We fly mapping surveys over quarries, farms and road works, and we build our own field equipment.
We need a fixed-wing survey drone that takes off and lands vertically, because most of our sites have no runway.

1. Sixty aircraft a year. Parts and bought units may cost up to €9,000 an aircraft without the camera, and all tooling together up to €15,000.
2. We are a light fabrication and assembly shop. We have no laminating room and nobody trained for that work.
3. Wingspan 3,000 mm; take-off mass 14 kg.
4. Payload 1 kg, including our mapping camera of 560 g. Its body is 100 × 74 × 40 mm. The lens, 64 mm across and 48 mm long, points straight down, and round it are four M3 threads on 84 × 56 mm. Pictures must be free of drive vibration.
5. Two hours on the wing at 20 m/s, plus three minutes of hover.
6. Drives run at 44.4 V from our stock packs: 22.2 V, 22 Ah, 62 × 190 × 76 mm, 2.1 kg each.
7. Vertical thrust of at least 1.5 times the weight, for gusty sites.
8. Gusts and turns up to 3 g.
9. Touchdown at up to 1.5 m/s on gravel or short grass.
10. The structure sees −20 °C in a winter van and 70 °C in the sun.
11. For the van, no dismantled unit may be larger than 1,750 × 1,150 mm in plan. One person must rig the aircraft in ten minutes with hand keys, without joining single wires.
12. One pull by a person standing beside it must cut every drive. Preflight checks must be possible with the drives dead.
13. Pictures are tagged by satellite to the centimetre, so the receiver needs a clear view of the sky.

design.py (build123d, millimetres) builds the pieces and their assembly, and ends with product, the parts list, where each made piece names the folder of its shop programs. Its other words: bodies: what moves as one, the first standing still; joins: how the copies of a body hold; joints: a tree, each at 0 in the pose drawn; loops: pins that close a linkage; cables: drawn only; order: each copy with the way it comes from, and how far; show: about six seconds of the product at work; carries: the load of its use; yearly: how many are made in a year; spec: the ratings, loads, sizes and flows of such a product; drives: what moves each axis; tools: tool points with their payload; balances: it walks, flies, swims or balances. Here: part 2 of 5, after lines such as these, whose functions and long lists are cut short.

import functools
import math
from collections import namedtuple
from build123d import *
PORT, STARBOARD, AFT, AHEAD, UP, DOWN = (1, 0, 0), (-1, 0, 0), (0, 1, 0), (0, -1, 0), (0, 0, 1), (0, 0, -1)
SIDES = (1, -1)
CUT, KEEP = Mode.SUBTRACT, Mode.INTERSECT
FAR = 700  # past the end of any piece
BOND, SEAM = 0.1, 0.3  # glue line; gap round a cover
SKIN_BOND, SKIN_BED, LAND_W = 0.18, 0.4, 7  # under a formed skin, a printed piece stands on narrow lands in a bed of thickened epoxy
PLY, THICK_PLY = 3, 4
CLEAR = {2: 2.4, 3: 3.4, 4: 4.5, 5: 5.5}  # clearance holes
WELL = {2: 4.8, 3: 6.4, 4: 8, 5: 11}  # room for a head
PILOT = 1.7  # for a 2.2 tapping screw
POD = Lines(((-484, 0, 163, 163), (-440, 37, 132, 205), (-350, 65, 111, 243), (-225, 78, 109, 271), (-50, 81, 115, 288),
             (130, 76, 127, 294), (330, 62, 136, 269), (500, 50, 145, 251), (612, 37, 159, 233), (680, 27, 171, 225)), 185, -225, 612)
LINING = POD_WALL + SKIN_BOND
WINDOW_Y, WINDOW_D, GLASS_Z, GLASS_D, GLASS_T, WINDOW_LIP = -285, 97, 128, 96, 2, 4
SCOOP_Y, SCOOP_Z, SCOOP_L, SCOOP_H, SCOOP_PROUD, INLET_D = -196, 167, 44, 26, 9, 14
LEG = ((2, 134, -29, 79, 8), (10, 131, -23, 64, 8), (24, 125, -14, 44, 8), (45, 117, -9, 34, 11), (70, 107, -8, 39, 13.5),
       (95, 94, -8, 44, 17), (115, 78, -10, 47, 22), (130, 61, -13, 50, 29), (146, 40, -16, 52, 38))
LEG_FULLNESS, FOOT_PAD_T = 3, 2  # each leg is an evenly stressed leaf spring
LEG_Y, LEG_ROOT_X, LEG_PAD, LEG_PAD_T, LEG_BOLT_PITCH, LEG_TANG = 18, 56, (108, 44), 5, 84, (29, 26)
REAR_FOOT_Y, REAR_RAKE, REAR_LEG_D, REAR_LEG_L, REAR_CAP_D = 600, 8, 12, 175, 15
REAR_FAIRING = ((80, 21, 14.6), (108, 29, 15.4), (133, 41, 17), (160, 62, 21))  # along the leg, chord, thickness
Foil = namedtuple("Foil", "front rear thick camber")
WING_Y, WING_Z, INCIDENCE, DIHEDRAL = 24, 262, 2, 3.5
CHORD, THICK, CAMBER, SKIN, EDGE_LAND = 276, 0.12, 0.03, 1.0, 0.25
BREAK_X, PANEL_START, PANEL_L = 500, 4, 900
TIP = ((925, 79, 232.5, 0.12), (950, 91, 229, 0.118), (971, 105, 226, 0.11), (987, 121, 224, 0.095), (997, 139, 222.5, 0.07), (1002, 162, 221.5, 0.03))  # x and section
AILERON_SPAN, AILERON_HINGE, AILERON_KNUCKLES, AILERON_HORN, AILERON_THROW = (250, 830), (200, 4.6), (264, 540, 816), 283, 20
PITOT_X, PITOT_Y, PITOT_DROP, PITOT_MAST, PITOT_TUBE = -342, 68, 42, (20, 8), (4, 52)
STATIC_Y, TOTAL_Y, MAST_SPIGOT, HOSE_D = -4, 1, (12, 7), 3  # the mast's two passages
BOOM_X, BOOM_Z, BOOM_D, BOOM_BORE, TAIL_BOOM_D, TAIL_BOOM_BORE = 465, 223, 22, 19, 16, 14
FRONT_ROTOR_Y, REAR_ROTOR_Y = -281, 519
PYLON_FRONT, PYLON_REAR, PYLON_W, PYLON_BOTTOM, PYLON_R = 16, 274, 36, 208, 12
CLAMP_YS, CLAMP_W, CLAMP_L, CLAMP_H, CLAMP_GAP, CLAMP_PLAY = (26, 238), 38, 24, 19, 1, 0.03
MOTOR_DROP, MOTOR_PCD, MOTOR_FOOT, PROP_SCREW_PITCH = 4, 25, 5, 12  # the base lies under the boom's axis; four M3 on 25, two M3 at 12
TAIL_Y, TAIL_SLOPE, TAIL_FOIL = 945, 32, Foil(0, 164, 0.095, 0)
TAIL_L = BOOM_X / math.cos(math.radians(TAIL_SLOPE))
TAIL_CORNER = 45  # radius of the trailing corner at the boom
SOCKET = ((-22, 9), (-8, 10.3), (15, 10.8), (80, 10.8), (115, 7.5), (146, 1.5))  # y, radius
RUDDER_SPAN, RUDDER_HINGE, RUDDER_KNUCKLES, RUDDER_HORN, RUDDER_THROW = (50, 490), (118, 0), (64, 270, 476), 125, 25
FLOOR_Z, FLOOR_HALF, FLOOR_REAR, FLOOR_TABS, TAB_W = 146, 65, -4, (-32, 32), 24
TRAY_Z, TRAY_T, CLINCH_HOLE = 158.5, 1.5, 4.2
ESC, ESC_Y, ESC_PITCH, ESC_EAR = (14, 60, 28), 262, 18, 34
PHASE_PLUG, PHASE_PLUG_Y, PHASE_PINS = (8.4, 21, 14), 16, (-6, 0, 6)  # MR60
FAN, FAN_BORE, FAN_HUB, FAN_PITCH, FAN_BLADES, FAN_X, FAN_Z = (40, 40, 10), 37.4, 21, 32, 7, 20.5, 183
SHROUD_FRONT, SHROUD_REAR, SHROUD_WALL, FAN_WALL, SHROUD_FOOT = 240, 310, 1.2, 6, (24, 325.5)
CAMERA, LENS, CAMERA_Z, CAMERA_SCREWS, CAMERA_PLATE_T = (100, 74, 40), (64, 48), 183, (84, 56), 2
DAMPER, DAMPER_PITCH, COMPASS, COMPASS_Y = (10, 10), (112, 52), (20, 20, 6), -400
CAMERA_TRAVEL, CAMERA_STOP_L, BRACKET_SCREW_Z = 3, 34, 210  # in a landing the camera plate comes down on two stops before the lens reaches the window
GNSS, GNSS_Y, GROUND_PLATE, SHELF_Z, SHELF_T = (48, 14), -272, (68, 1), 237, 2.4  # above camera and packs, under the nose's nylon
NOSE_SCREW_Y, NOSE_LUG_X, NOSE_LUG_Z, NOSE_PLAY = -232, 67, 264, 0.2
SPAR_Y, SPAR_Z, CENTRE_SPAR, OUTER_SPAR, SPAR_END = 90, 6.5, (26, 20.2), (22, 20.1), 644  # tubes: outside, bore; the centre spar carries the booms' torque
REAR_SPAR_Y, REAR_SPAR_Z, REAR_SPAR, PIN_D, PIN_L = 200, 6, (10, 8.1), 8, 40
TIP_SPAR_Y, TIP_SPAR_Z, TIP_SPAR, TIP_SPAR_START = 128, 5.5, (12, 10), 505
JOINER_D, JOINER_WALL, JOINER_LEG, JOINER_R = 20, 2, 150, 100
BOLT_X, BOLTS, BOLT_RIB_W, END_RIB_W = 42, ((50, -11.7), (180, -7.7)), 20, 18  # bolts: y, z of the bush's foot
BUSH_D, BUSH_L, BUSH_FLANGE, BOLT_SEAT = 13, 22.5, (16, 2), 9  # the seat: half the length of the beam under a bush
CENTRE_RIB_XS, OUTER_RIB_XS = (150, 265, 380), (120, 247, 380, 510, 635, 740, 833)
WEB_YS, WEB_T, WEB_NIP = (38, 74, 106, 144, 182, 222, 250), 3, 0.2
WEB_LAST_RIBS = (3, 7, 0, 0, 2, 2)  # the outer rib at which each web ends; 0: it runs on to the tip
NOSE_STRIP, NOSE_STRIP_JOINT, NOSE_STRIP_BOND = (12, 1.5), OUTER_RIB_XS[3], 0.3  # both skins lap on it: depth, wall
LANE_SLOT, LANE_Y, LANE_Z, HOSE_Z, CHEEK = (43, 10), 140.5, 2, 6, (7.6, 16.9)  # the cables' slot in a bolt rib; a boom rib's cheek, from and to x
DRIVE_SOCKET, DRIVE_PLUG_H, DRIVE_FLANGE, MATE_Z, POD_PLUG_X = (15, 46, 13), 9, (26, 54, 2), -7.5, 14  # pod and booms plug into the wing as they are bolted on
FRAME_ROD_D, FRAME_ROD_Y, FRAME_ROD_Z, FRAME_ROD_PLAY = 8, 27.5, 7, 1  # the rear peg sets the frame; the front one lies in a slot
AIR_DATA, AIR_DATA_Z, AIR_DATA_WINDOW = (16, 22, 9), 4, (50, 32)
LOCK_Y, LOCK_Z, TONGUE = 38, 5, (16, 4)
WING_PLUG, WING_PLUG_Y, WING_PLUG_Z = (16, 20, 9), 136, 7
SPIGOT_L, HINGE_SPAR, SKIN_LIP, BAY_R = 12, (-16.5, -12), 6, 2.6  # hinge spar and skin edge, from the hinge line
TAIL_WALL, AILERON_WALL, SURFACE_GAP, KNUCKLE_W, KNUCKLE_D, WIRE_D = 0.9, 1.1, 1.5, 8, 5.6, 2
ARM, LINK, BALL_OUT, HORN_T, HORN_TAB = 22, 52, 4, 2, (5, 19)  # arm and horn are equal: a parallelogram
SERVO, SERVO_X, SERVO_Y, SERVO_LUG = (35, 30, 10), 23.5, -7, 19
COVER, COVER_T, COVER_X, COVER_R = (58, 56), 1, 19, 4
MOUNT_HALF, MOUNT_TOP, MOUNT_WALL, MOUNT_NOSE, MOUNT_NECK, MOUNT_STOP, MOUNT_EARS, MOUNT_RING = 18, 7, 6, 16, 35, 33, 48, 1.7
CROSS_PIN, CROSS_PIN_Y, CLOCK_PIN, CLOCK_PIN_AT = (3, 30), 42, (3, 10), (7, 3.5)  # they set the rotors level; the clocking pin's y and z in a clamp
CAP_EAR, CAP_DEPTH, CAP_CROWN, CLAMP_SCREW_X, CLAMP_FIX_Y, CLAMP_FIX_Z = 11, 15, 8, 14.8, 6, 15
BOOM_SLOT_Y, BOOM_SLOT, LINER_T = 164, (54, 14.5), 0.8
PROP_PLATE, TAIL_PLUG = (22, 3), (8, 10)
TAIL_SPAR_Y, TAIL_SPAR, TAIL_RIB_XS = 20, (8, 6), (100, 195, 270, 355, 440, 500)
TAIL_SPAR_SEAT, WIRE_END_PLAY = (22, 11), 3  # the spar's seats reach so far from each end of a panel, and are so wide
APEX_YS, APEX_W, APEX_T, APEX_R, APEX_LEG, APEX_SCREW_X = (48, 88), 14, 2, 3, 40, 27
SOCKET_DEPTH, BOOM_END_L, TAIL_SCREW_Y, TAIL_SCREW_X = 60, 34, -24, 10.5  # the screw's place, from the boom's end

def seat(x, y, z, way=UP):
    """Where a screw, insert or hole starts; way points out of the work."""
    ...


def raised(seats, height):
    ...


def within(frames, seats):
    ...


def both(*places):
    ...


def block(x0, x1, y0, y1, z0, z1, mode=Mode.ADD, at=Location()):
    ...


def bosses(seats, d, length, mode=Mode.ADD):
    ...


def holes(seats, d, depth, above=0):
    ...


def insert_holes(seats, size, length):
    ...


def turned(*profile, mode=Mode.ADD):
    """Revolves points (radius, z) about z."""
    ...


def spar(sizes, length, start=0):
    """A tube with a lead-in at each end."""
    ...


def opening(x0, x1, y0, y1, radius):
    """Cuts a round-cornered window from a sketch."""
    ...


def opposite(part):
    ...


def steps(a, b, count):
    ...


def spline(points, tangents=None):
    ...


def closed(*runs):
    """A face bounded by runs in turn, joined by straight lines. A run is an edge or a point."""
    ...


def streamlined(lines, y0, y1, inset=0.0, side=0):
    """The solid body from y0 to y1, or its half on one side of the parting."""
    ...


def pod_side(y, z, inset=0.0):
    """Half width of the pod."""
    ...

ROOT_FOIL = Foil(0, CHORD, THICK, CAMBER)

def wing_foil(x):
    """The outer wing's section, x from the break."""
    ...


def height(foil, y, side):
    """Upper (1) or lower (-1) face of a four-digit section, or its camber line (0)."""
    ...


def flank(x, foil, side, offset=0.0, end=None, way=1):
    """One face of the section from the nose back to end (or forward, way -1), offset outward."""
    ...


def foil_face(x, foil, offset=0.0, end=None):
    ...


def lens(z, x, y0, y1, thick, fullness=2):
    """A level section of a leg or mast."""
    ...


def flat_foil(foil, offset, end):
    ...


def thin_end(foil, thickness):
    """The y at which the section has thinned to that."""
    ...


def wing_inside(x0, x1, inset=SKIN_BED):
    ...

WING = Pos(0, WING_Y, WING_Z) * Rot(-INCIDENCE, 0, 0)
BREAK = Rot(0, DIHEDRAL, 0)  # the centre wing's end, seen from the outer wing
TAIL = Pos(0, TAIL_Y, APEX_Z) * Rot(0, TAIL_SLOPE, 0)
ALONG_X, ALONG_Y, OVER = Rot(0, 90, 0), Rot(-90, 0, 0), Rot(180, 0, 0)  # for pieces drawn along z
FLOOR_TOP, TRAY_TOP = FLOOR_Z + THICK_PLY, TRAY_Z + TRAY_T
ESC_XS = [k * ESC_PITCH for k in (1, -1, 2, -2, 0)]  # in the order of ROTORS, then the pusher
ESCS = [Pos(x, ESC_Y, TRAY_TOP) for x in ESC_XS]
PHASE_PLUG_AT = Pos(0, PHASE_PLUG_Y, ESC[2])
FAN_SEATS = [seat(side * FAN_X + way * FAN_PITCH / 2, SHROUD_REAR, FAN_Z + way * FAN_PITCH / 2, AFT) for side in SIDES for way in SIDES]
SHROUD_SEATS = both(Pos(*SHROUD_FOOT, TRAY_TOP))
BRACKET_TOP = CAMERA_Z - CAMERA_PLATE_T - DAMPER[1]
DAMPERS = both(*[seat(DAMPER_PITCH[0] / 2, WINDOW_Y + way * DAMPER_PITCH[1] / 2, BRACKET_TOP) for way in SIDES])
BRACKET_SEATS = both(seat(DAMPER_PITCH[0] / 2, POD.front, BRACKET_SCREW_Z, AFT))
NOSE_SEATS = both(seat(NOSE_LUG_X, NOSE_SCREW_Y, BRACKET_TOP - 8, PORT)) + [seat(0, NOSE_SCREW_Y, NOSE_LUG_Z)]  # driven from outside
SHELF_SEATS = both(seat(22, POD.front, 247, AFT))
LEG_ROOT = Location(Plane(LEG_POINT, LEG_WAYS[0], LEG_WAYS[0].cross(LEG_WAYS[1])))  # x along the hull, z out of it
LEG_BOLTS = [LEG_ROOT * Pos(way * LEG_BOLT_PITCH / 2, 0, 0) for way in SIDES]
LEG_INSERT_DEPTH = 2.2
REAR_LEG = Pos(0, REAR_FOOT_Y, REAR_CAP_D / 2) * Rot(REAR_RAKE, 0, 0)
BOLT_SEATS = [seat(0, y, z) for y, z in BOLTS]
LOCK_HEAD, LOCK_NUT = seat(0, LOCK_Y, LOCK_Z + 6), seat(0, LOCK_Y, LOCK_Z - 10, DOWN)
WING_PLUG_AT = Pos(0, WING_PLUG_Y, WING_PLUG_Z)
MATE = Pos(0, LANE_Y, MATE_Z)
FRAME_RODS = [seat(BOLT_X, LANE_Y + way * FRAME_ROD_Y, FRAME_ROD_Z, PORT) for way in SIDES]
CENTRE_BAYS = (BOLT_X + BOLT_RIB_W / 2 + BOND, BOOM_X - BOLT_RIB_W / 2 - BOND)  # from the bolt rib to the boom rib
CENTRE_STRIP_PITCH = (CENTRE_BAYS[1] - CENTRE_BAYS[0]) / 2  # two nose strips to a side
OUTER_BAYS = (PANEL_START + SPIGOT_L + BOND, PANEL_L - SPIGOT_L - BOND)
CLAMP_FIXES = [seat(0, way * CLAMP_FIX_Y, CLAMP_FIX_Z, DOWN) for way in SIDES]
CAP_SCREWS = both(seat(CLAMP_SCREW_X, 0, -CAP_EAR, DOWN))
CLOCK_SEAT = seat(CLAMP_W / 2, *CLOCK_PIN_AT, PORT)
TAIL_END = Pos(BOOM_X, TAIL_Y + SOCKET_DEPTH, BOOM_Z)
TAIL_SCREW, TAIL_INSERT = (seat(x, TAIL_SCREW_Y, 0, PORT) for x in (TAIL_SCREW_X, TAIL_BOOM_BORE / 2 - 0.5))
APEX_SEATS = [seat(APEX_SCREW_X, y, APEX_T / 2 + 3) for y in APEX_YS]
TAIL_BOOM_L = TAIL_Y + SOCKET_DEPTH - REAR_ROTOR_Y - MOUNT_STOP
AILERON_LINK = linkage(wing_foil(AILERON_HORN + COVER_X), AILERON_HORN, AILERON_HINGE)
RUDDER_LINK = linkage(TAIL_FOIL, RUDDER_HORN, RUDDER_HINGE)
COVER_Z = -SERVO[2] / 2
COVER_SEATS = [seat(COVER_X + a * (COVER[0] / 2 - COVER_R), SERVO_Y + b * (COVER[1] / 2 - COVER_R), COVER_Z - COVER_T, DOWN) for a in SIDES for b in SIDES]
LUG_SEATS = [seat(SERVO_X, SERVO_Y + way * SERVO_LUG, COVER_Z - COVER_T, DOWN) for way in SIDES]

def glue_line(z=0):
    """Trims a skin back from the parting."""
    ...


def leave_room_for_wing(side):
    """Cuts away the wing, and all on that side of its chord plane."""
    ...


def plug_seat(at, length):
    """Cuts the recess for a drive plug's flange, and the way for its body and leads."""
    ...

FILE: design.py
def make_fan_shroud():
    """Covers the speed controllers, so that the fans draw the air along their fins."""
    half, lid, top = max(ESC_XS) + ESC[0] / 2 + SEAM, TRAY_TOP + ESC[2] + SEAM, FAN_Z + FAN[1] / 2
    step, wall = ESC_Y + ESC[1] / 2, SHROUD_REAR - FAN_WALL

    def hood(grow, front, rear, mode):
        with BuildSketch(Plane.YZ) as side:
            Polygon((front, TRAY_TOP), (rear, TRAY_TOP), (rear, top + grow), (wall - grow, top + grow), (step - grow, lid + grow), (front, lid + grow), align=None)
        extrude(side.sketch, half + grow, both=True, mode=mode)
    with BuildPart() as shroud:
        hood(SHROUD_WALL, SHROUD_FRONT, SHROUD_REAR, Mode.ADD)
        hood(0, SHROUD_FRONT - 1, wall + 0.1, CUT)
        for side in SIDES:
            block(side * (SHROUD_FOOT[0] - 5), side * (SHROUD_FOOT[0] + 5), wall + 1, SHROUD_FOOT[1] + 4.5, TRAY_TOP, TRAY_TOP + EAR_T)
        holes(raised(SHROUD_SEATS, EAR_T), CLEAR[3], EAR_T)
        holes([seat(side * FAN_X, SHROUD_REAR, FAN_Z, AFT) for side in SIDES], FAN_BORE, FAN_WALL)
        holes(FAN_SEATS, 4, FAN_WALL)
        with Locations(*within(ESCS, [PHASE_PLUG_AT])):
            Box(PHASE_PLUG[0] + 1, PHASE_PLUG[1] + 1, 6, mode=CUT)
    return shroud.part


def make_camera_bracket():
    x, front, head = DAMPER_PITCH[0] / 2, WINDOW_Y - LENS[0] / 2 - 4, BRACKET_SCREW_Z + 10
    with BuildPart() as bracket:
        with BuildSketch(Plane.YZ.offset(x - 5.5), Plane.YZ.offset(-x - 5.5)):
            Polygon((POD.front, head), (POD.front - 10, head), (POD.front - 18, BRACKET_TOP), (front - 5, BRACKET_TOP), (front - 5, BRACKET_TOP - 9),
                    (WINDOW_Y, FLOOR_TOP), (POD.front, FLOOR_TOP), align=None)
            with Locations((WINDOW_Y, BRACKET_TOP)):
                Rectangle(CAMERA_STOP_L, DAMPER[1] - CAMERA_TRAVEL, align=(Align.CENTER, Align.MIN))
        extrude(amount=11)
        block(-x, x, POD.front - 3, POD.front, FLOOR_TOP + 2, BRACKET_TOP)
        block(-x, x, front - 5, front, BRACKET_TOP - 9, BRACKET_TOP)
        block(-COMPASS[0] / 2, COMPASS[0] / 2, COMPASS_Y - COMPASS[1] / 2, front - 1, BRACKET_TOP - 2.5, BRACKET_TOP)  # keeps the compass from the camera's magnets
        block(-1.2, 1.2, COMPASS_Y, front - 1, BRACKET_TOP - 8, BRACKET_TOP - 1)
        bosses(NOSE_SEATS[:2], 9, NOSE_LUG_X - x)
        insert_holes(DAMPERS + BRACKET_SEATS + NOSE_SEATS[:2], 3, 6)
    return bracket.part


def make_antenna_shelf():
    foot, top, half = SHELF_Z - 8, SHELF_SEATS[0].position.Z + 6, SHELF_SEATS[0].position.X + 6
    with BuildPart() as shelf:
        block(-half, half, POD.front - 3, POD.front, foot, top)
        with BuildSketch(Plane.XY.offset(SHELF_Z)):
            with Locations((0, GNSS_Y)):
                Circle(GNSS[0] / 2)
                Rectangle(GNSS[0] - 12, POD.front - 1 - GNSS_Y, align=(Align.CENTER, Align.MIN))
        extrude(amount=-SHELF_T)
        with BuildSketch(Plane.YZ.offset(13), Plane.YZ.offset(-15)):
            Polygon((POD.front - 1, foot), (POD.front - 1, SHELF_Z - 1), (GNSS_Y - 10, SHELF_Z - 1), (GNSS_Y - 10, SHELF_Z - 4), align=None)
        extrude(amount=2)
        bosses(SHELF_SEATS, 9, 9)
        bosses(NOSE_SEATS[2:], 9, NOSE_LUG_Z - SHELF_Z + 1)
        insert_holes(SHELF_SEATS + NOSE_SEATS[2:], 3, 6)
    return shelf.part


def make_ground_plate():
    with BuildPart() as plate:
        bosses([Pos(0, 0, GROUND_PLATE[1])], *GROUND_PLATE)
    return plate.part


def make_camera_plate():
    with BuildPart() as plate:
        with BuildSketch():
            RectangleRounded(DAMPER_PITCH[0] + 11, CAMERA[1] + 2, 8)
            Circle(LENS[0] / 2 + 1, mode=CUT)
            for pitch in (CAMERA_SCREWS, DAMPER_PITCH):
                with GridLocations(*pitch, 2, 2):
                    Circle(CLEAR[3] / 2, mode=CUT)
        extrude(amount=CAMERA_PLATE_T)
    return plate.part


def make_port_scoop():
    def ring(y, proud, high):
        return Plane.XZ.offset(-y) * lens(0, pod_side(y, SCOOP_Z) - 3, SCOOP_Z - high / 2, SCOOP_Z + high / 2, 2 * (proud + 3))
    with BuildPart() as scoop:
        loft([ring(SCOOP_Y, SCOOP_PROUD, SCOOP_H), ring(SCOOP_Y + SCOOP_L / 2, SCOOP_PROUD - 2, SCOOP_H - 1), ring(SCOOP_Y + SCOOP_L, 1, SCOOP_H - 10)])
        loft([ring(SCOOP_Y - 1, SCOOP_PROUD - 1.3, SCOOP_H - 5), ring(SCOOP_Y + 0.6 * SCOOP_L, SCOOP_PROUD - 4.4, SCOOP_H - 7)], mode=CUT)
        add(streamlined(POD, SCOOP_Y - 10, SCOOP_Y + SCOOP_L + 10, -BOND / 2), mode=CUT)
    return scoop.part


def make_starboard_scoop():
    return opposite(make_port_scoop())


# ======== legs ========
@functools.cache
def make_port_leg():
    with BuildPart() as leg:
        loft([lens(*row, LEG_FULLNESS) for row in LEG])
        with BuildSketch(Plane(LEG_ROOT).offset(-5)):
            SlotOverall(*LEG_PAD)
        with BuildSketch(Plane(LEG_ROOT).offset(LEG_PAD_T)):
            SlotOverall(LEG_PAD[0] - 11, LEG_PAD[1] - 22)
        loft()
        add(streamlined(POD, LEG_Y - 80, LEG_Y + 80, -BOND / 2), mode=CUT)
        bosses(raised([LEG_ROOT], 2), LEG_TANG[0], LEG_TANG[1] + 2)
        chamfer(leg.faces().sort_by(Axis(LEG_ROOT))[0].edges(), 1)
        holes(LEG_BOLTS, CLEAR[4], 5, above=LEG_PAD_T)
    return leg.part


def make_starboard_leg():
    return opposite(make_port_leg())


def make_foot_pad():
    with BuildPart() as pad:
        with BuildSketch():
            SlotOverall(LEG[0][3] - LEG[0][2] - 14, LEG[0][4] - 2, rotation=90)
        extrude(amount=FOOT_PAD_T)
    return pad.part


def make_leg_cradle():
    y0, y1 = LEG_Y - LEG_BOLT_PITCH / 2 - 9, LEG_Y + LEG_BOLT_PITCH / 2 + 9
    with BuildPart() as stock:
        with BuildSketch(Plane.XY.offset(FLOOR_Z)):
            with Locations((0, LEG_Y)):
                with GridLocations(1, LEG_BOLT_PITCH / 2, 1, 3):
                    Rectangle(200, 3)
                with GridLocations(2 * (LEG_ROOT_X + 16), 1, 2, 1):
                    Rectangle(40, 200)
        extrude(amount=-50)
        block(-FAR, FAR, LEG_Y - 4, LEG_Y + 4, 0, FLOOR_Z + 18)  # ties the two sockets together
        bosses(both(*LEG_BOLTS), 11, 11)
        bosses(both(LEG_ROOT), LEG_TANG[0] + 7, LEG_TANG[1] + 3)
    with BuildPart() as cradle:
        add(streamlined(POD, y0, y1, LINING))
        add(stock.part, mode=KEEP)
        holes(both(*LEG_BOLTS), 5, LEG_INSERT_DEPTH + 7.5, above=2)
        holes(both(LEG_ROOT), LEG_TANG[0] + SEAM, LEG_TANG[1] + 1, above=4)
    return cradle.part


def make_rear_leg_fairing():
    with BuildPart() as fairing:
        loft([lens(z, 0, -chord / 2, chord / 2, thick) for z, chord, thick in REAR_FAIRING])
        with Locations(REAR_LEG.inverse()):
            add(streamlined(POD, 520, POD.rear + 20, -BOND / 2), mode=CUT)
        holes([Pos(0, 0, REAR_LEG_L)], REAR_LEG_D + 2 * BOND, REAR_LEG_L)
    return fairing.part


def make_rear_foot():
    with BuildPart() as cap:
        Sphere(REAR_CAP_D / 2)
        block(-20, 20, -20, 20, 0, 20, CUT)
        bosses([Pos(0, 0, 10)], REAR_CAP_D, 10)
        holes([Pos(0, 0, 10)], REAR_LEG_D, 10)
    return cap.part


# ======== centre wing ========
def skin_face(x, foil, side):
    outside = flank(x, foil, side, SKIN, way=-1)
    return closed(flank(x, foil, side), (x, foil.rear, 0), (x, (outside @ 0).Y, 0), outside)


def skin_cuts(side):
    """Holes and windows of a centre skin: x, y, width, length, corner radius."""
    bolts = [(way * x, y) for way in SIDES for x in (BOLT_X, BOOM_X) for y, _ in BOLTS]
    if side > 0:
        return [(x, y, WELL[5], WELL[5], WELL[5] / 2) for x, y in bolts] + [(way * (BREAK_X - END_RIB_W / 2), LOCK_Y, 9, 9, 4.5) for way in SIDES]
    plugs = [(x, LANE_Y, width + 3, DRIVE_SOCKET[1] + 3, 3) for x, width in ((0, 2 * POD_PLUG_X + DRIVE_SOCKET[0]), (BOOM_X, DRIVE_SOCKET[0]), (-BOOM_X, DRIVE_SOCKET[0]))]
    air_data = [(PITOT_X, PITOT_Y + (STATIC_Y + TOTAL_Y) / 2, MAST_SPIGOT[1] + 1, MAST_SPIGOT[0] + 1, 3.5), (0, BOLTS[0][0] + 5, *AIR_DATA_WINDOW, 8)]
    return [(x, y, BUSH_D + 1, BUSH_D + 1, (BUSH_D + 1) / 2) for x, y in bolts] + plugs + air_data


def centre_skin(side):
    with BuildPart() as skin:
        loft([skin_face(x, ROOT_FOIL, side) for x in steps(-BREAK_X, BREAK_X, 16)])
        glue_line()
        with BuildSketch():
            for x, y, width, length, radius in skin_cuts(side):
                with Locations((x, y)):
                    Circle(radius) if width == 2 * radius else RectangleRounded(width, length, radius)
        extrude(amount=40, both=True, mode=CUT)
    return skin.part


def make_centre_upper_skin():
    return centre_skin(1)


def make_centre_lower_skin():
    return centre_skin(-1)


CENTRE_TUBES = ((SPAR_Y, SPAR_Z, CENTRE_SPAR[0]), (REAR_SPAR_Y, REAR_SPAR_Z, REAR_SPAR[0]))


def lap_level(foil, y):
    """Where rib and web are halved; the rib keeps two thirds of its depth."""
    return height(foil, y, 1 / 3)


def ply_rib(foil, end, tubes, webs):
    """Its nose lies inside the nose strip; it is halved over each web, and open between them."""
    depth, wall = NOSE_STRIP
    with BuildPart() as rib:
        with BuildSketch(Plane.YZ):
            add(flat_foil(foil, -SKIN_BOND, end))
            with Locations((foil.front + depth + 0.5, 0)):
                Rectangle(60, 80, align=(Align.MAX, Align.CENTER), mode=CUT)
            add(flat_foil(foil, -SKIN_BED - wall, foil.front + depth + 2))
            for y, z, d in tubes:
                with Locations((y, z)):
                    Circle(d / 2 + BOND, mode=CUT)
            with Locations(*[(y, lap_level(foil, y)) for y in webs]):
                Rectangle(WEB_T, 40, align=(Align.CENTER, Align.MIN), mode=CUT)
            posts = [foil.front + depth, *webs] + [end - 2] * (end < WEB_YS[-1])
            for y0, y1 in ((a + 5, b - 5) for a, b in zip(posts, posts[1:])):
                low, high = max(height(foil, y, -1) for y in (y0, y1)) + 4, min(height(foil, y, 1) for y in (y0, y1)) - 4
                if y1 - y0 > 12 and high - low > 6 and not any(y0 < y < y1 for y, _, _ in tubes):
                    opening(y0, y1, low, high, 3)
        extrude(amount=PLY / 2, both=True)
    return rib.part


def make_centre_rib():
    return ply_rib(ROOT_FOIL, thin_end(ROOT_FOIL, 4), CENTRE_TUBES, WEB_YS)


def web(y, foil_at, span, rib_xs, servo=None):
    """A spanwise foam web, cut a little full so that it bears both skins. Its notches set the ribs' pitch, and its ends that of the printed ribs."""
    def edge(x, side):
        return height(foil_at(x), y, side) + side * WEB_NIP
    tapers = foil_at(span[0]) != foil_at(span[1])
    lower, upper = ([(x, edge(x, side)) for x in steps(*span, 8 if tapers else 1)] for side in (-1, 1))
    with BuildPart() as piece:
        with BuildSketch(Plane.XZ):
            add(closed(spline(lower), spline(upper[::-1])) if tapers else closed(*lower, *upper[::-1]))
            with Locations(*[(x, lap_level(foil_at(x), y)) for x in rib_xs]):
                Rectangle(PLY, 40, align=(Align.CENTER, Align.MAX), mode=CUT)
            if servo:
                opening(*servo, -FAR, edge(servo[0], -1) + SERVO[2] + 2.5, 3)
        extrude(amount=WEB_T / 2, both=True)
    return piece.part


def centre_web(number):
    return web(WEB_YS[number - 1], lambda x: ROOT_FOIL, CENTRE_BAYS, CENTRE_RIB_XS)


def make_centre_web_1():
    return centre_web(1)


def make_centre_web_2():
    return centre_web(2)


def make_centre_web_3():
    return centre_web(3)


def make_centre_web_4():
    return centre_web(4)


def make_centre_web_5():
    return centre_web(5)


def make_centre_web_6():
    return centre_web(6)


def make_centre_web_7():
    return centre_web(7)


def nose_strip(foil_at, x0, x1):
    """A channel over the ribs' noses, on which both skins lap at the leading edge."""
    depth, wall = NOSE_STRIP

    def section(x, gap, reach):
        foil = foil_at(x)
        return foil_face(x, foil, -gap, foil.front + reach)
    with BuildPart() as strip:
        loft([section(x, SKIN_BED, depth) for x in steps(x0, x1, 6)])
        for x in (x0 + 40, x1 - 40):
            loft([section(x + way * LAND_W, NOSE_STRIP_BOND, depth - 1) for way in SIDES])
        loft([section(x, SKIN_BED + wall, depth + 1) for x in steps(x0 - 1, x1 + 1, 6)], mode=CUT)
    return strip.part


def make_centre_nose_strip():
    return nose_strip(lambda x: ROOT_FOIL, 0, CENTRE_STRIP_PITCH - BOND)


def hard_rib(width, solid):
    """A printed rib of I section, solid over the chordwise stretches given."""
    web, flange = 2.4, 1.6
    with BuildPart() as rib:
        with BuildSketch(Plane.YZ):
            add(flat_foil(ROOT_FOIL, -SKIN_BOND, thin_end(ROOT_FOIL, 4)))
            with Locations((SPAR_Y + 5, 0)):
                Rectangle(LAND_W, 80, mode=KEEP)
            add(flat_foil(ROOT_FOIL, -SKIN_BED, thin_end(ROOT_FOIL, 4)))
        extrude(amount=width / 2, both=True)
        with BuildSketch(Plane.YZ.offset(web / 2), Plane.YZ.offset(-width / 2)):
            add(flat_foil(ROOT_FOIL, -SKIN_BED - flange, thin_end(ROOT_FOIL, 8)))
            for y, z, d in CENTRE_TUBES:
                with Locations((y, z)):
                    Rectangle(d + 5, 60, mode=CUT)
            for y0, y1 in solid:
                with Locations(((y0 + y1) / 2, 0)):
                    Rectangle(y1 - y0, 80, mode=CUT)
        extrude(amount=(width - web) / 2, mode=CUT)
        for y, z, d in CENTRE_TUBES:
            holes([seat(width, y, z, PORT)], d + 2 * BOND, 2 * width)
    return rib.part


def bolted_rib():
    return hard_rib(BOLT_RIB_W, [(y - 11, y + 11) for y, _ in BOLTS] + [(SPAR_Y, BOLTS[1][0])])


def bush_holes():
    holes(raised(BOLT_SEATS, 40), BUSH_D + 2 * BOND, 45)
    holes(raised(BOLT_SEATS, 40), BUSH_FLANGE[0] + 0.5, 40 - BUSH_L + BUSH_FLANGE[1])


def make_bolt_rib():
    with BuildPart() as rib:
        add(bolted_rib())
        with BuildSketch(Plane.YZ):
            with Locations((LANE_Y, LANE_Z + 0.5)):
                SlotOverall(*LANE_SLOT)
            with Locations((PITOT_Y + (STATIC_Y + TOTAL_Y) / 2, HOSE_Z)):
                Circle(4.5)
            with Locations((LANE_Y + FRAME_ROD_Y, FRAME_ROD_Z)):
                Circle(FRAME_ROD_D / 2 + BOND)
            with Locations((LANE_Y - FRAME_ROD_Y, FRAME_ROD_Z)):
                SlotCenterToCenter(FRAME_ROD_PLAY, FRAME_ROD_D + 2 * BOND)
        extrude(amount=BOLT_RIB_W, both=True, mode=CUT)
        bush_holes()
    return rib.part


def make_socket_frame():
    """Spaces the bolt ribs, and holds the two sockets that meet the pod's plugs."""
    half, roof, reach = BOLT_X - BOLT_RIB_W / 2 - BOND, MATE_Z + DRIVE_SOCKET[2] + BOND, DRIVE_SOCKET[1] / 2 + BOND
    with BuildPart() as frame:
        block(-half, half, LANE_Y - FRAME_ROD_Y, LANE_Y + FRAME_ROD_Y, roof - 3, roof + 2.4)
        bosses(raised(FRAME_RODS, half + 5 - BOLT_X), FRAME_ROD_D, 2 * (half + 5))
        chamfer([edge for end in (0, -1) for edge in frame.edges().group_by(Axis.X)[end]], 0.5)
        for side in SIDES:
            block(side * (POD_PLUG_X - DRIVE_SOCKET[0] / 2 - BOND), side * FAR, LANE_Y - reach, LANE_Y + reach, -FAR, roof, CUT)
    return frame.part


@functools.cache
def make_port_boom_rib():
    """Open below, for the socket that meets the pylon's plug; a cheek of full depth carries the boom's pitching moment past them."""
    with BuildPart() as rib:
        add(bolted_rib())
        with BuildSketch(Plane.YZ.offset(CHEEK[0])):
            add(flat_foil(ROOT_FOIL, -SKIN_BED - 0.1, thin_end(ROOT_FOIL, 4)))
            with Locations((SPAR_Y - CENTRE_SPAR[0], 0)):
                Rectangle(BOLTS[1][0] + 9 - SPAR_Y + CENTRE_SPAR[0], 80, align=(Align.MIN, Align.CENTER), mode=KEEP)
            with Locations((SPAR_Y, SPAR_Z)):
                Circle(CENTRE_SPAR[0] / 2 + 2 * BOND, mode=CUT)
        extrude(amount=CHEEK[1] - CHEEK[0])
        block(-FAR, CHEEK[0], -DRIVE_SOCKET[1] / 2 - BOND, DRIVE_SOCKET[1] / 2 + BOND, -20, DRIVE_SOCKET[2] + BOND, CUT, MATE)
        holes([seat(CHEEK[1], WING_PLUG_Y, WING_PLUG_Z, PORT)], 6, CHEEK[1] + BOLT_RIB_W)
        bush_holes()
    return rib.part


def make_starboard_boom_rib():
    return opposite(make_port_boom_rib())


def plug_pocket(at):
    block(-30, 30, -WING_PLUG[1] / 2 - BOND, WING_PLUG[1] / 2 + BOND, -WING_PLUG[2] / 2 - BOND, WING_PLUG[2] / 2 + BOND, CUT, at * WING_PLUG_AT)


def make_end_rib():
    with BuildPart() as rib:
        add(hard_rib(END_RIB_W, [(LOCK_Y - 11, LOCK_Y + 11), (WING_PLUG_Y - 12.5, WING_PLUG_Y + 12.5)]))
        block(-FAR, FAR, LOCK_Y - TONGUE[0] / 2 - SEAM, LOCK_Y + TONGUE[0] / 2 + SEAM, LOCK_Z - TONGUE[1] / 2 - SEAM, LOCK_Z + TONGUE[1] / 2 + SEAM, CUT)
        plug_pocket(Location())
        holes([LOCK_HEAD], CLEAR[4], 12)
        holes(raised([LOCK_HEAD], 20), WELL[4], 20)
        holes([LOCK_NUT], 5, 6, above=10)
    return rib.part


def make_wing_bush():
    bore, body, flange, under, edge = CLEAR[5] / 2, BUSH_D / 2, BUSH_FLANGE[0] / 2, BUSH_L - BUSH_FLANGE[1], 0.3
    with BuildPart() as bush:
        turned((bore, 0), (body - edge, 0), (body, edge), (body, under), (flange, under), (flange, BUSH_L), (bore, BUSH_L))
    return bush.part

def make_pitot_mast():
    """The front passage takes the static pressure from the probe's outer tube, the rear one the total pressure from its inner tube."""
    (chord, thick), top = PITOT_MAST, height(ROOT_FOIL, PITOT_Y, -1)
    passages = [Pos(0, y, top + 2) for y in (STATIC_Y, TOTAL_Y)]
    with BuildPart() as mast:
        loft([lens(-PITOT_DROP - 5, 0, -8, chord - 10, thick), lens(top - 6, 0, -8, chord - 8, thick), lens(top + 2, 0, -13, chord - 3, 2 * thick)], ruled=True)
        bosses([seat(0, -14, -PITOT_DROP, AHEAD)], PITOT_TUBE[0] + 2.6, 11)
        extrude(Pos(0, -PITOT_Y, 0) * foil_face(-20, ROOT_FOIL, SKIN + BOND / 2), 40, dir=PORT, mode=CUT)
        with BuildSketch(Plane.XY.offset(top + 2)):
            with Locations((0, (STATIC_Y + TOTAL_Y) / 2)):
                SlotOverall(*MAST_SPIGOT, rotation=90)
        extrude(amount=-4)
        holes(passages, HOSE_D + 2 * BOND, 10)
        holes(passages, 2.6, top + 3.5 + PITOT_DROP)
        holes([seat(0, -20, -PITOT_DROP, AHEAD)], PITOT_TUBE[0] + 2 * BOND, 20 + STATIC_Y - 1.5)
        holes([seat(0, -20, -PITOT_DROP, AHEAD)], 3, 20 + STATIC_Y)
        holes([seat(0, -20, -PITOT_DROP, AHEAD)], 2, 20 + TOTAL_Y)
    return mast.part


# ======== outer wings ========
CUT_OUT = (AILERON_SPAN[0] - SURFACE_GAP, AILERON_SPAN[1] + SURFACE_GAP, AILERON_HINGE[0] - SKIN_LIP)
COVER_MIDDLE = (AILERON_LINK.servo * Pos(COVER_X, SERVO_Y, COVER_Z)).position
SERVO_WINDOW = (COVER_MIDDLE.X, COVER_MIDDLE.Y, COVER[0] + 1.2, COVER[1] + 1.2, COVER_R + 0.6)


@functools.cache
def outer_skin(side):
    with BuildPart() as skin:
        loft([skin_face(x, wing_foil(x), side) for x in steps(PANEL_START, PANEL_L, 14)])
        glue_line()
        with BuildSketch():
            with Locations(((CUT_OUT[0] + CUT_OUT[1]) / 2, CUT_OUT[2] + 60)):
                RectangleRounded(CUT_OUT[1] - CUT_OUT[0], 120, BAY_R)
            if side < 0:
                with Locations(SERVO_WINDOW[:2]):
                    RectangleRounded(*SERVO_WINDOW[2:])
        extrude(amount=40, both=True, mode=CUT)
    return skin.part


def make_port_upper_skin():
    return outer_skin(1)


def make_port_lower_skin():
    return outer_skin(-1)


def make_starboard_upper_skin():
    return opposite(outer_skin(1))


def make_starboard_lower_skin():
    return opposite(outer_skin(-1))


def outer_rib(number):
    x = OUTER_RIB_XS[number - 1]
    foil = wing_foil(x + PLY / 2)
    end = AILERON_HINGE[0] + HINGE_SPAR[0] - BOND if AILERON_SPAN[0] < x < AILERON_SPAN[1] else thin_end(foil, 4)
    tubes = [(SPAR_Y, SPAR_Z, OUTER_SPAR[0])] * (x < SPAR_END) + [(TIP_SPAR_Y, TIP_SPAR_Z, TIP_SPAR[0])] * (x > TIP_SPAR_START)
    return ply_rib(foil, end, tubes, [y for y, last in zip(WEB_YS, WEB_LAST_RIBS) if not 0 < last < number])


def make_outer_rib_1():
    return outer_rib(1)


def make_outer_rib_2():
    return outer_rib(2)


def make_outer_rib_3():
    return outer_rib(3)


def make_outer_rib_4():
    return outer_rib(4)


def make_outer_rib_5():
    return outer_rib(5)


def make_outer_rib_6():
    return outer_rib(6)


def make_outer_rib_7():
    return outer_rib(7)


def outer_web(number):
    y, last = WEB_YS[number - 1], WEB_LAST_RIBS[number - 1]
    end = OUTER_RIB_XS[last - 1] + PLY / 2 if last else OUTER_BAYS[1]
    servo = [COVER_MIDDLE.X + way * (COVER[0] / 2 + 7) for way in (-1, 1)] if abs(y - COVER_MIDDLE.Y) < COVER[1] / 2 else None
    start = OUTER_BAYS[0] + (abs(y - WING_PLUG_Y) < WING_PLUG[1] / 2)  # one clears the wing plug
    return web(y, wing_foil, (start, end), OUTER_RIB_XS[:last or None], servo)


def make_outer_web_1():
    return outer_web(1)


def make_outer_web_2():
    return outer_web(2)


def make_outer_web_3():
    return outer_web(3)


def make_outer_web_4():
    return outer_web(4)


def make_outer_web_5():
    return outer_web(5)


def make_outer_web_6():
    return outer_web(6)


@functools.cache
def make_port_inner_nose_strip():
    return nose_strip(wing_foil, OUTER_BAYS[0], NOSE_STRIP_JOINT - BOND)


@functools.cache
def make_port_outer_nose_strip():
    return nose_strip(wing_foil, NOSE_STRIP_JOINT + BOND, OUTER_BAYS[1])


def make_starboard_inner_nose_strip():
    return opposite(make_port_inner_nose_strip())


def make_starboard_outer_nose_strip():
    return opposite(make_port_outer_nose_strip())


@functools.cache
def make_port_root_rib():
    pin = BREAK * seat(0, REAR_SPAR_Y, REAR_SPAR_Z, STARBOARD)
    with BuildPart() as rib:
        extrude(foil_face(-3, wing_foil(PANEL_START), SKIN), PANEL_START + 3 - BOND, dir=PORT)
        add(wing_inside(PANEL_START - 1, PANEL_START + SPIGOT_L))
        with BuildSketch(Plane.YZ.offset(PANEL_START)):
            add(flat_foil(wing_foil(PANEL_START + SPIGOT_L), -1.9, thin_end(ROOT_FOIL, 9)))
            for y, width in ((LOCK_Y, 3), (SPAR_Y, OUTER_SPAR[0] + 5), (WING_PLUG_Y, WING_PLUG[1] + 4), (REAR_SPAR_Y, PIN_D + 6)):
                with Locations((y, 0)):
                    Rectangle(width, 80, mode=CUT)
        extrude(amount=SPIGOT_L + 1, mode=CUT)
        block(-FAR, SEAM / 2, -FAR, FAR, -FAR, FAR, CUT, BREAK)
        block(-END_RIB_W + 1, 1, LOCK_Y - TONGUE[0] / 2, LOCK_Y + TONGUE[0] / 2, LOCK_Z - TONGUE[1] / 2, LOCK_Z + TONGUE[1] / 2, at=BREAK)
        chamfer(rib.faces().sort_by(Axis.X)[0].edges(), 1)
        holes([BREAK * Pos(-END_RIB_W / 2, 0, 0) * LOCK_HEAD], CLEAR[4], 20)
        holes([seat(-5, SPAR_Y, SPAR_Z, STARBOARD)], OUTER_SPAR[0] + 2 * BOND, 30)
        holes([pin], PIN_D + BOND, 30)
        plug_pocket(BREAK)
    return rib.part


def make_starboard_root_rib():
    return opposite(make_port_root_rib())


def make_wing_joiner():
    rise = math.radians(DIHEDRAL)
    with BuildPart() as joiner:
        with BuildLine() as path:
            FilletPolyline((-JOINER_LEG, 0, 0), (0, 0, 0), (JOINER_LEG * math.cos(rise), 0, JOINER_LEG * math.sin(rise)), radius=JOINER_R)
        with BuildSketch(Plane.YZ.offset(-JOINER_LEG)):
            Circle(JOINER_D / 2)
            Circle(JOINER_D / 2 - JOINER_WALL, mode=CUT)
        sweep(path=path.line)
        chamfer([end.outer_wire().edge() for end in joiner.faces().filter_by(GeomType.PLANE)], 0.5)
    return joiner.part


@functools.cache
def make_port_tip():
    rows = [(PANEL_L + BOND, wing_foil(PANEL_L))] + [(x, Foil(front, rear, thick, CAMBER)) for x, front, rear, thick in TIP]
    with BuildPart() as tip:
        loft([foil_face(x, foil, SKIN) for x, foil in rows])
        add(wing_inside(PANEL_L - SPIGOT_L, PANEL_L + 1))
        hollow = [(PANEL_L - SPIGOT_L - 1, wing_foil(PANEL_L), -1.6), (PANEL_L + 3, wing_foil(PANEL_L + 3), -1.6)] + [(x, foil, -0.6) for x, foil in rows[1:4]]
        loft([foil_face(x, foil, offset, foil.rear - 22) for x, foil, offset in hollow], ruled=True, mode=CUT)
        block(PANEL_L - SPIGOT_L, PANEL_L, TIP_SPAR_Y - 9, TIP_SPAR_Y + 9, height(rows[0][1], TIP_SPAR_Y, -1) + 1, height(rows[0][1], TIP_SPAR_Y, 1) - 1)
        holes([seat(PANEL_L - SPIGOT_L, TIP_SPAR_Y, TIP_SPAR_Z, STARBOARD)], TIP_SPAR[0] + 2 * BOND, SPIGOT_L + 1)
    return tip.part


def make_starboard_tip():
    return opposite(make_port_tip())


# ======== control surfaces and their linkages ========
def control_surface(foil_at, span, hinge, knuckles, link, thickness):
    """A hollow flap with a round nose, notched for the knuckles and slotted for the horn."""
    def outline(x, wall):
        foil = foil_at(x)
        ys = steps(hinge[0], foil.rear + SKIN - 8 * wall, 5)
        upper, lower = ([Vector(x, y, height(foil, y, side) + side * (SKIN - wall)) for y in ys] for side in SIDES)
        nose = Vector(x, hinge[0] - (upper[0].Z - lower[0].Z) / 2, height(foil, hinge[0], 0))
        return closed(spline(upper), spline(lower[::-1]), Edge.make_three_point_arc(lower[0], nose, upper[0]))
    with BuildPart() as room:
        loft([outline(x, thickness) for x in steps(span[0] + 1.2, span[1] - 1.2, 5)])
        with Locations(*[(x, hinge[0] - 14, 0) for x in knuckles]):
            Box(KNUCKLE_W + 12, 40, 60, mode=CUT)
        block(-2, HORN_T + 2, -20, HORN_TAB[1] + 2, -20, 20, CUT, link.hinge)
    with BuildPart() as flap:
        loft([outline(x, 0) for x in steps(*span, 5)])
        add(room.part, mode=CUT)
        for x, play in zip(knuckles, (SEAM + BOND, SURFACE_GAP, SURFACE_GAP)):  # only the first knuckle holds it endwise
            with Locations((x, hinge[0] - 16, 0)):
                Box(KNUCKLE_W + 2 * play, 40, 60, mode=CUT)
        holes([seat(span[1] + 1, *hinge, PORT)], WIRE_D + SEAM, span[1] - span[0] + 2)
        holes([seat(x, hinge[0] + 11, height(foil_at(x), hinge[0] + 11, 0), way) for x, way in zip(span, (STARBOARD, PORT))], 4.5, 2, above=1)  # lets the powder out
        block(-BOND, HORN_T + BOND, HORN_TAB[0] - BOND, HORN_TAB[1] + BOND, -20, -1, CUT, link.hinge)
    return flap.part


def knuckles_on(xs, hinge, reach):
    with BuildSketch(*[Plane.YZ.offset(x - KNUCKLE_W / 2) for x in xs]) as lug:
        with Locations((hinge[0] - reach / 2, hinge[1])):
            Rectangle(reach, KNUCKLE_D)
        with Locations(hinge):
            Circle(KNUCKLE_D / 2)
    extrude(lug.sketch, KNUCKLE_W, dir=PORT)


@functools.cache
def make_port_aileron():
    return control_surface(wing_foil, AILERON_SPAN, AILERON_HINGE, AILERON_KNUCKLES, AILERON_LINK, AILERON_WALL)


def make_starboard_aileron():
    return opposite(make_port_aileron())


@functools.cache
def make_port_hinge_spar():
    def section(x, gap, inset=0):
        y0, y1 = AILERON_HINGE[0] + HINGE_SPAR[0] + inset, AILERON_HINGE[0] + HINGE_SPAR[1] - inset
        return closed(*[(x, y, height(wing_foil(x), y, side) - side * gap) for y, side in ((y0, -1), (y1, -1), (y1, 1), (y0, 1))])
    with BuildPart() as spar:
        loft([section(x, SKIN_BED) for x in steps(CUT_OUT[0] + BOND, CUT_OUT[1] - BOND, 8)])
        for x in AILERON_KNUCKLES[::2]:
            loft([section(x + way * LAND_W, SKIN_BOND, 0.3) for way in SIDES])
        knuckles_on(AILERON_KNUCKLES, AILERON_HINGE, -HINGE_SPAR[0] - 1)
        holes([seat(CUT_OUT[1], *AILERON_HINGE, PORT)], WIRE_D + BOND, CUT_OUT[1] - CUT_OUT[0])
    return spar.part


def make_starboard_hinge_spar():
    return opposite(make_port_hinge_spar())


def hinge_wire(length):
    with BuildPart() as wire:
        bosses([Pos(0, 0, length)], WIRE_D, length)
    return wire.part


AILERON_WIRE, RUDDER_WIRE = (AILERON_SPAN[0] - 1, AILERON_SPAN[1] + 1), (6, RUDDER_SPAN[1] + 10)


def make_aileron_wire():
    return hinge_wire(AILERON_WIRE[1] - AILERON_WIRE[0])


def make_ruddervator_wire():
    return hinge_wire(RUDDER_WIRE[1] - RUDDER_WIRE[0])


def servo_seat(at, mode=Mode.ADD):
    """The stock round a servo's cover."""
    with BuildSketch(Plane(at * Pos(COVER_X, SERVO_Y, COVER_Z - 4))) as rim:
        RectangleRounded(COVER[0] + 10, COVER[1] + 10, 8)
    extrude(rim.sketch, 7, mode=mode)
    bosses(raised(within([at], COVER_SEATS), -COVER_T - 1), 6, 6.5, mode)


def servo_bay(at):
    """Cuts the cover's recess, the way in for the servo and the pilot holes."""
    for z, depth, sizes in ((COVER_Z, -6, (COVER[0] + 2 * SEAM, COVER[1] + 2 * SEAM, COVER_R + SEAM)), (COVER_Z - 1, 5, (COVER[0] - 2 * COVER_R, COVER[1] - 2 * COVER_R, 9))):
        with BuildSketch(Plane(at * Pos(COVER_X, SERVO_Y, z))) as window:
            RectangleRounded(*sizes)
        extrude(window.sketch, depth, mode=CUT)
    holes(within([at], COVER_SEATS), PILOT, 9)


@functools.cache
def make_port_servo_frame():
    with BuildPart() as stock:
        servo_seat(AILERON_LINK.servo)
    with BuildPart() as frame:
        add(wing_inside(AILERON_HORN - 24, AILERON_HORN + 64, SKIN_BOND))
        block(0, FAR, COVER_MIDDLE.Y - 3 - LAND_W, COVER_MIDDLE.Y - 3, -FAR, 0, KEEP)
        add(wing_inside(AILERON_HORN - 25, AILERON_HORN + 65))
        add(stock.part, mode=KEEP)
        servo_bay(AILERON_LINK.servo)
    return frame.part


def make_starboard_servo_frame():
    return opposite(make_port_servo_frame())


def make_servo_cover():
    """Drawn on edge, so that one cover, turned over, serves both sides."""
    with BuildPart() as cover:
        with BuildSketch(Plane.YZ):
            with Locations((SERVO_Y, -COVER_X)):
                RectangleRounded(COVER[1], COVER[0], COVER_R)
            opening(-11, 11, -4, 1.5, 2)
            with Locations(*[(s.position.Y, -s.position.X) for s in COVER_SEATS + LUG_SEATS]):
                Circle(CLEAR[2] / 2, mode=CUT)
        extrude(amount=COVER_T / 2, both=True)
    return cover.part


def make_horn():
    (front, rear), eye = HORN_TAB, 3.5
    with BuildPart() as horn:
        with BuildSketch(Plane.YZ):
            with BuildLine():
                Polyline((-eye, -ARM), (-eye, 4 - ARM), (front, -11), (front, -1), (rear, -1), (rear, -11), (0.6 * eye, -ARM - 0.8 * eye))
                RadiusArc((0.6 * eye, -ARM - 0.8 * eye), (-eye, -ARM), eye)
            make_face()
            with Locations((0, -ARM)):
                Circle(2 / 2, mode=CUT)
        extrude(amount=HORN_T / 2, both=True)
    return horn.part


# ======== tail ========
@functools.cache
def make_port_tail_panel():
    hinge_y, nose = RUDDER_HINGE[0], height(TAIL_FOIL, RUDDER_HINGE[0], 1) + SKIN
    x0, x1 = RUDDER_SPAN[0] - SURFACE_GAP, RUDDER_SPAN[1] + SURFACE_GAP
    mouth, screw_seat = seat(TAIL_L, SOCKET[0][0], 0, AHEAD), TAIL.inverse() * TAIL_END * TAIL_SCREW
    with BuildPart() as socket:
        with BuildSketch():
            with BuildLine():
                Spline(*[(radius, y) for y, radius in SOCKET])
                Polyline(SOCKET[-1][::-1], (0, SOCKET[-1][0]), (0, SOCKET[0][0]), SOCKET[0][::-1])
            make_face()
        revolve(axis=Axis.Y)
    with BuildPart() as room:
        extrude(foil_face(8, TAIL_FOIL, SKIN - TAIL_WALL, hinge_y - nose - 2.2), TAIL_L - 8 - 12, dir=PORT)
        with BuildSketch(*[Plane.YZ.offset(x) for x in TAIL_RIB_XS]):
            Rectangle(FAR, 40)
            opening(TAIL_SPAR_Y + 12, hinge_y - 24, -4.5, 4.5, 4)
        extrude(amount=1, mode=CUT)
        for y in APEX_YS:
            block(0, APEX_LEG + 2, y - APEX_W / 2 - 1.6, y + APEX_W / 2 + 1.6, -20, 20, CUT)
        with Locations((0, TAIL_SPAR_Y, 0), (TAIL_L, TAIL_SPAR_Y, 0)):
            Box(2 * TAIL_SPAR_SEAT[0], TAIL_SPAR_SEAT[1], 40, mode=CUT)
        servo_seat(RUDDER_LINK.servo, CUT)
    with BuildPart() as panel:
        extrude(foil_face(-8, TAIL_FOIL, SKIN), TAIL_L + 8, dir=PORT)
        with BuildSketch():
            with Locations((TAIL_L - TAIL_CORNER, TAIL_FOIL.rear + 2 - TAIL_CORNER)):
                Rectangle(2 * TAIL_CORNER, 2 * TAIL_CORNER, align=Align.MIN)
                Circle(TAIL_CORNER + 1, mode=CUT)
        extrude(amount=20, both=True, mode=CUT)
        block(-FAR, BOND, -FAR, FAR, -FAR, FAR, CUT, Rot(0, -TAIL_SLOPE, 0))  # the mitre
        with Locations((TAIL_L, 0, 0)):
            add(socket.part)
        add(room.part, mode=CUT)
        block(x0, x1, hinge_y - 5, FAR, -20, 20, CUT)
        holes([seat(x1, *RUDDER_HINGE, PORT)], 2 * nose + 1.6, x1 - x0)
        knuckles_on(RUDDER_KNUCKLES, RUDDER_HINGE, nose + 1.5)
        holes([seat(RUDDER_WIRE[1] + WIRE_END_PLAY, *RUDDER_HINGE, PORT)], WIRE_D + BOND, TAIL_L)
        holes([seat(TAIL_L - 10, TAIL_SPAR_Y, 0, PORT)], TAIL_SPAR[0] + 2 * BOND, TAIL_L)
        holes([mouth], TAIL_BOOM_D + SEAM, SOCKET_DEPTH - SOCKET[0][0])
        holes([mouth], TAIL_PLUG[0] + 2 * BOND, SOCKET_DEPTH + TAIL_PLUG[1] - SOCKET[0][0])
        block(TAIL_L - 14, TAIL_L + 3, SOCKET_DEPTH + TAIL_PLUG[1] - 1, SOCKET_DEPTH + TAIL_PLUG[1] + 14, -3, 3, CUT)  # the servo lead's way
        holes([screw_seat], CLEAR[3], 4)
        holes(raised([screw_seat], 2), WELL[3], 2)
        servo_bay(RUDDER_LINK.servo)
        for y in APEX_YS:
            block(-10, APEX_LEG + SEAM, y - APEX_W / 2 - 0.2, y + APEX_W / 2 + 0.2, -APEX_T / 2 - SEAM, APEX_T / 2, CUT)
            block(-10, 3, y - APEX_W / 2 - 0.2, y + APEX_W / 2 + 0.2, -APEX_T - 1, 0, CUT)
            block(-10, APEX_SCREW_X + 4, y - 3.6, y + 3.6, -APEX_T / 2 - 2, 0, CUT)  # the clinch nut's way
        holes(APEX_SEATS, CLEAR[3], 9)
        holes(raised(APEX_SEATS, 10), WELL[3], 10)
    return panel.part


def make_starboard_tail_panel():
    return opposite(make_port_tail_panel())


@functools.cache
def make_port_ruddervator():
    return control_surface(lambda x: TAIL_FOIL, RUDDER_SPAN, RUDDER_HINGE, RUDDER_KNUCKLES, RUDDER_LINK, TAIL_WALL)


def make_starboard_ruddervator():
    return opposite(make_port_ruddervator())


APEX_THREADS = both(Rot(0, TAIL_SLOPE, 0) * seat(APEX_SCREW_X, 0, APEX_T / 2))


def make_apex_plate():
    end = (APEX_LEG * math.cos(math.radians(TAIL_SLOPE)), -APEX_LEG * math.sin(math.radians(TAIL_SLOPE)))
    with BuildPart() as plate:
        with BuildLine(Plane.XZ) as middle:
            FilletPolyline(end, (0, 0), (-end[0], end[1]), radius=APEX_R + APEX_T / 2)
        with BuildSketch(Plane(Rot(0, TAIL_SLOPE, 0) * Pos(APEX_LEG, 0, 0) * ALONG_X)):
            Rectangle(APEX_T, APEX_W)
        sweep(path=middle.line)
        holes(APEX_THREADS, CLINCH_HOLE, APEX_T)
    return plate.part


def make_tail_boom():
    """Carbon tube along y that ends at y = 0, drilled for the cross pin and the tail's screw."""
    with BuildPart() as boom:
        with Locations(ALONG_Y):
            add(spar((TAIL_BOOM_D, TAIL_BOOM_BORE), TAIL_BOOM_L, -TAIL_BOOM_L))
        holes([TAIL_SCREW], CLEAR[3], TAIL_SCREW_X)
        holes([seat(TAIL_BOOM_D, CROSS_PIN_Y - MOUNT_STOP - TAIL_BOOM_L, 0, PORT)], CROSS_PIN[0], 2 * TAIL_BOOM_D)
    return boom.part


def make_boom_end():
    """Bonded into a tail boom. The tail's screw draws it and the tube against the side of the socket."""
    with BuildPart() as plug:
        bosses([seat(0, 0, 0, AFT)], TAIL_BOOM_BORE - 2 * BOND, BOOM_END_L)
        chamfer(plug.edges().group_by(Axis.Y)[0], 0.8)
        holes([seat(0, 0, 0, AFT)], TAIL_PLUG[0] + 2 * BOND, TAIL_PLUG[1])
        holes([seat(-2.5, 0, 0, AFT)], 5, BOOM_END_L)
        holes(raised([TAIL_INSERT], 1), 4, 6)
    return plug.part


# ======== booms and lift drives ========
def make_pylon():
    wall, clamp_top, rear_clamp = 2, BOOM_Z + CLAMP_H, CLAMP_YS[1] + CLAMP_L / 2

    def section(y, width, bottom, radius):
        with BuildSketch(Plane.XZ.offset(-y)) as outline:
            with Locations((0, bottom)):
                RectangleRounded(width, 90, radius, align=(Align.CENTER, Align.MIN))
        return outline.sketch
    with BuildPart() as room:
        extrude(section(CLAMP_YS[0] + CLAMP_L / 2 + 3, PYLON_W - 2 * wall, PYLON_BOTTOM + wall, PYLON_R - wall), CLAMP_YS[1] - CLAMP_YS[0] - CLAMP_L - 6, dir=AFT)
        for y, z in BOLTS:
            block(-FAR, FAR, y - BOLT_SEAT, y + BOLT_SEAT, -32, z, CUT, WING)  # a bulkhead that arches over the boom
        block(-FAR, FAR, LANE_Y - DRIVE_FLANGE[1] / 2 - 2, BOLTS[1][0], MATE_Z - 8, BOLTS[1][1], CUT, WING)
    with BuildPart() as pylon:
        loft([section(PYLON_FRONT, PYLON_W - 14, PYLON_BOTTOM, 8), section(PYLON_FRONT + 12, PYLON_W, PYLON_BOTTOM, PYLON_R),
              section(rear_clamp, PYLON_W, PYLON_BOTTOM, PYLON_R), section(PYLON_REAR, BOOM_D + 4, PYLON_BOTTOM + 1.5, PYLON_R + 0.5)], ruled=True)
        add(room.part, mode=CUT)
        leave_room_for_wing(1)
        holes([seat(0, PYLON_REAR + 1, BOOM_Z, AFT)], BOOM_D + 1, PYLON_REAR)
        for y in CLAMP_YS:
            block(-FAR, FAR, y - CLAMP_L / 2 - SEAM, y + CLAMP_L / 2 + SEAM, 0, clamp_top, CUT)
            holes(raised(within([Pos(0, y, BOOM_Z)], CLAMP_FIXES), CLAMP_FIX_Z - CLAMP_H), 4, 7)
        plug_seat(WING * MATE, BOOM_SLOT[0] + 6)
        insert_holes(within([WING], BOLT_SEATS), 5, 8)
    return pylon.part


CLAMP_BORE = BOOM_D + CLAMP_PLAY
CLAMP_THREAD, CLAMP_DRILL, SPOT_FACE = 10, 13, 6


def clamp_outline(*half):
    """Half a clamp in x and z, before it is bored."""
    with BuildSketch() as outline:
        Polygon(*half, *[(-x, z) for x, z in half[::-1]], align=None)
    return outline.sketch


SADDLE_OUTLINE = ((CLAMP_W / 2, CLAMP_GAP / 2), (CLAMP_W / 2, CLAMP_H - 1), (CLAMP_W / 2 - 1, CLAMP_H))
CAP_OUTLINE = ((CAP_CROWN, -CAP_DEPTH), (CLAMP_W / 2, 1.5 - CAP_EAR), (CLAMP_W / 2, -CLAMP_GAP / 2))
CLAMP_THREADS = both(seat(CLAMP_SCREW_X, 0, CLAMP_GAP / 2, DOWN))


def clamp_half(outline):
    with BuildSketch(Plane.XZ) as section:
        add(clamp_outline(*outline))
        Circle(CLAMP_BORE / 2, mode=CUT)
    extrude(section.sketch, CLAMP_L / 2, both=True)


def make_clamp_saddle():
    with BuildPart() as saddle:
        clamp_half(SADDLE_OUTLINE)
        holes(CLAMP_THREADS, 3, CLAMP_THREAD)
        holes(CLAMP_THREADS, 2.5, CLAMP_DRILL)
        holes(CLAMP_FIXES, CLEAR[3], CLAMP_H)
        holes(raised(CLAMP_FIXES, CLAMP_FIX_Z), SPOT_FACE, CLAMP_FIX_Z)
        holes([CLOCK_SEAT], CLOCK_PIN[0], CLAMP_W / 2)
    return saddle.part


def make_clamp_cap():
    with BuildPart() as cap:
        clamp_half(CAP_OUTLINE)
        holes(CAP_SCREWS, CLEAR[3], CAP_EAR)
        holes(raised(CAP_SCREWS, CAP_DEPTH), SPOT_FACE, CAP_DEPTH)
    return cap.part


def make_boom():
    """Carbon tube along y, with a way in for the leads, drilled for the cross pins and the clocking pin."""
    with BuildPart() as boom:
        with Locations(ALONG_Y):
            add(spar((BOOM_D, BOOM_BORE), REAR_ROTOR_Y - FRONT_ROTOR_Y - 2 * MOUNT_STOP, FRONT_ROTOR_Y + MOUNT_STOP))
        with BuildSketch():
            with Locations((0, BOOM_SLOT_Y)):
                SlotOverall(*BOOM_SLOT, rotation=90)
        extrude(amount=BOOM_D, mode=CUT)
        holes([seat(BOOM_D, y, 0, PORT) for y in (FRONT_ROTOR_Y + CROSS_PIN_Y, REAR_ROTOR_Y - CROSS_PIN_Y)], CROSS_PIN[0], 2 * BOOM_D)
        holes([Pos(0, CLAMP_YS[0], 0) * CLOCK_SEAT], CLOCK_PIN[0], CLAMP_W / 2)
    return boom.part


MOUNT_FILLET, EAR_FILLET = 4.2, 7.5


def socket_outline(d):
    """A motor mount's socket in x and z: a ring on the bar's section."""
    ring = d / 2 + MOUNT_RING
    with BuildSketch() as outline:
        with Locations((0, (MOUNT_TOP - MOTOR_DROP) / 2)):
            Rectangle(2 * MOUNT_HALF, MOUNT_TOP + MOTOR_DROP)
        Circle(ring)
        fillet([v for v in outline.vertices() if abs(math.hypot(v.X, v.Y) - ring) < 0.01 and abs(v.Y) > 1], EAR_FILLET)
    return outline.sketch


def channel_outline(end):
    """It ends at the rear mount's second socket, and runs out of the front mount's nose."""
    end = min(end + MOUNT_FILLET + 1, MOUNT_NECK)
    with BuildSketch(mode=Mode.PRIVATE) as outline:
        with Locations((0, (MOUNT_NECK - end) / 2)):
            RectangleRounded(2 * (MOUNT_HALF - MOUNT_WALL), MOUNT_NECK + end, MOUNT_FILLET)
    return outline.sketch


LEAD_HOLE = 12


def lead_place(motor):
    return motor.base / 2 - 5
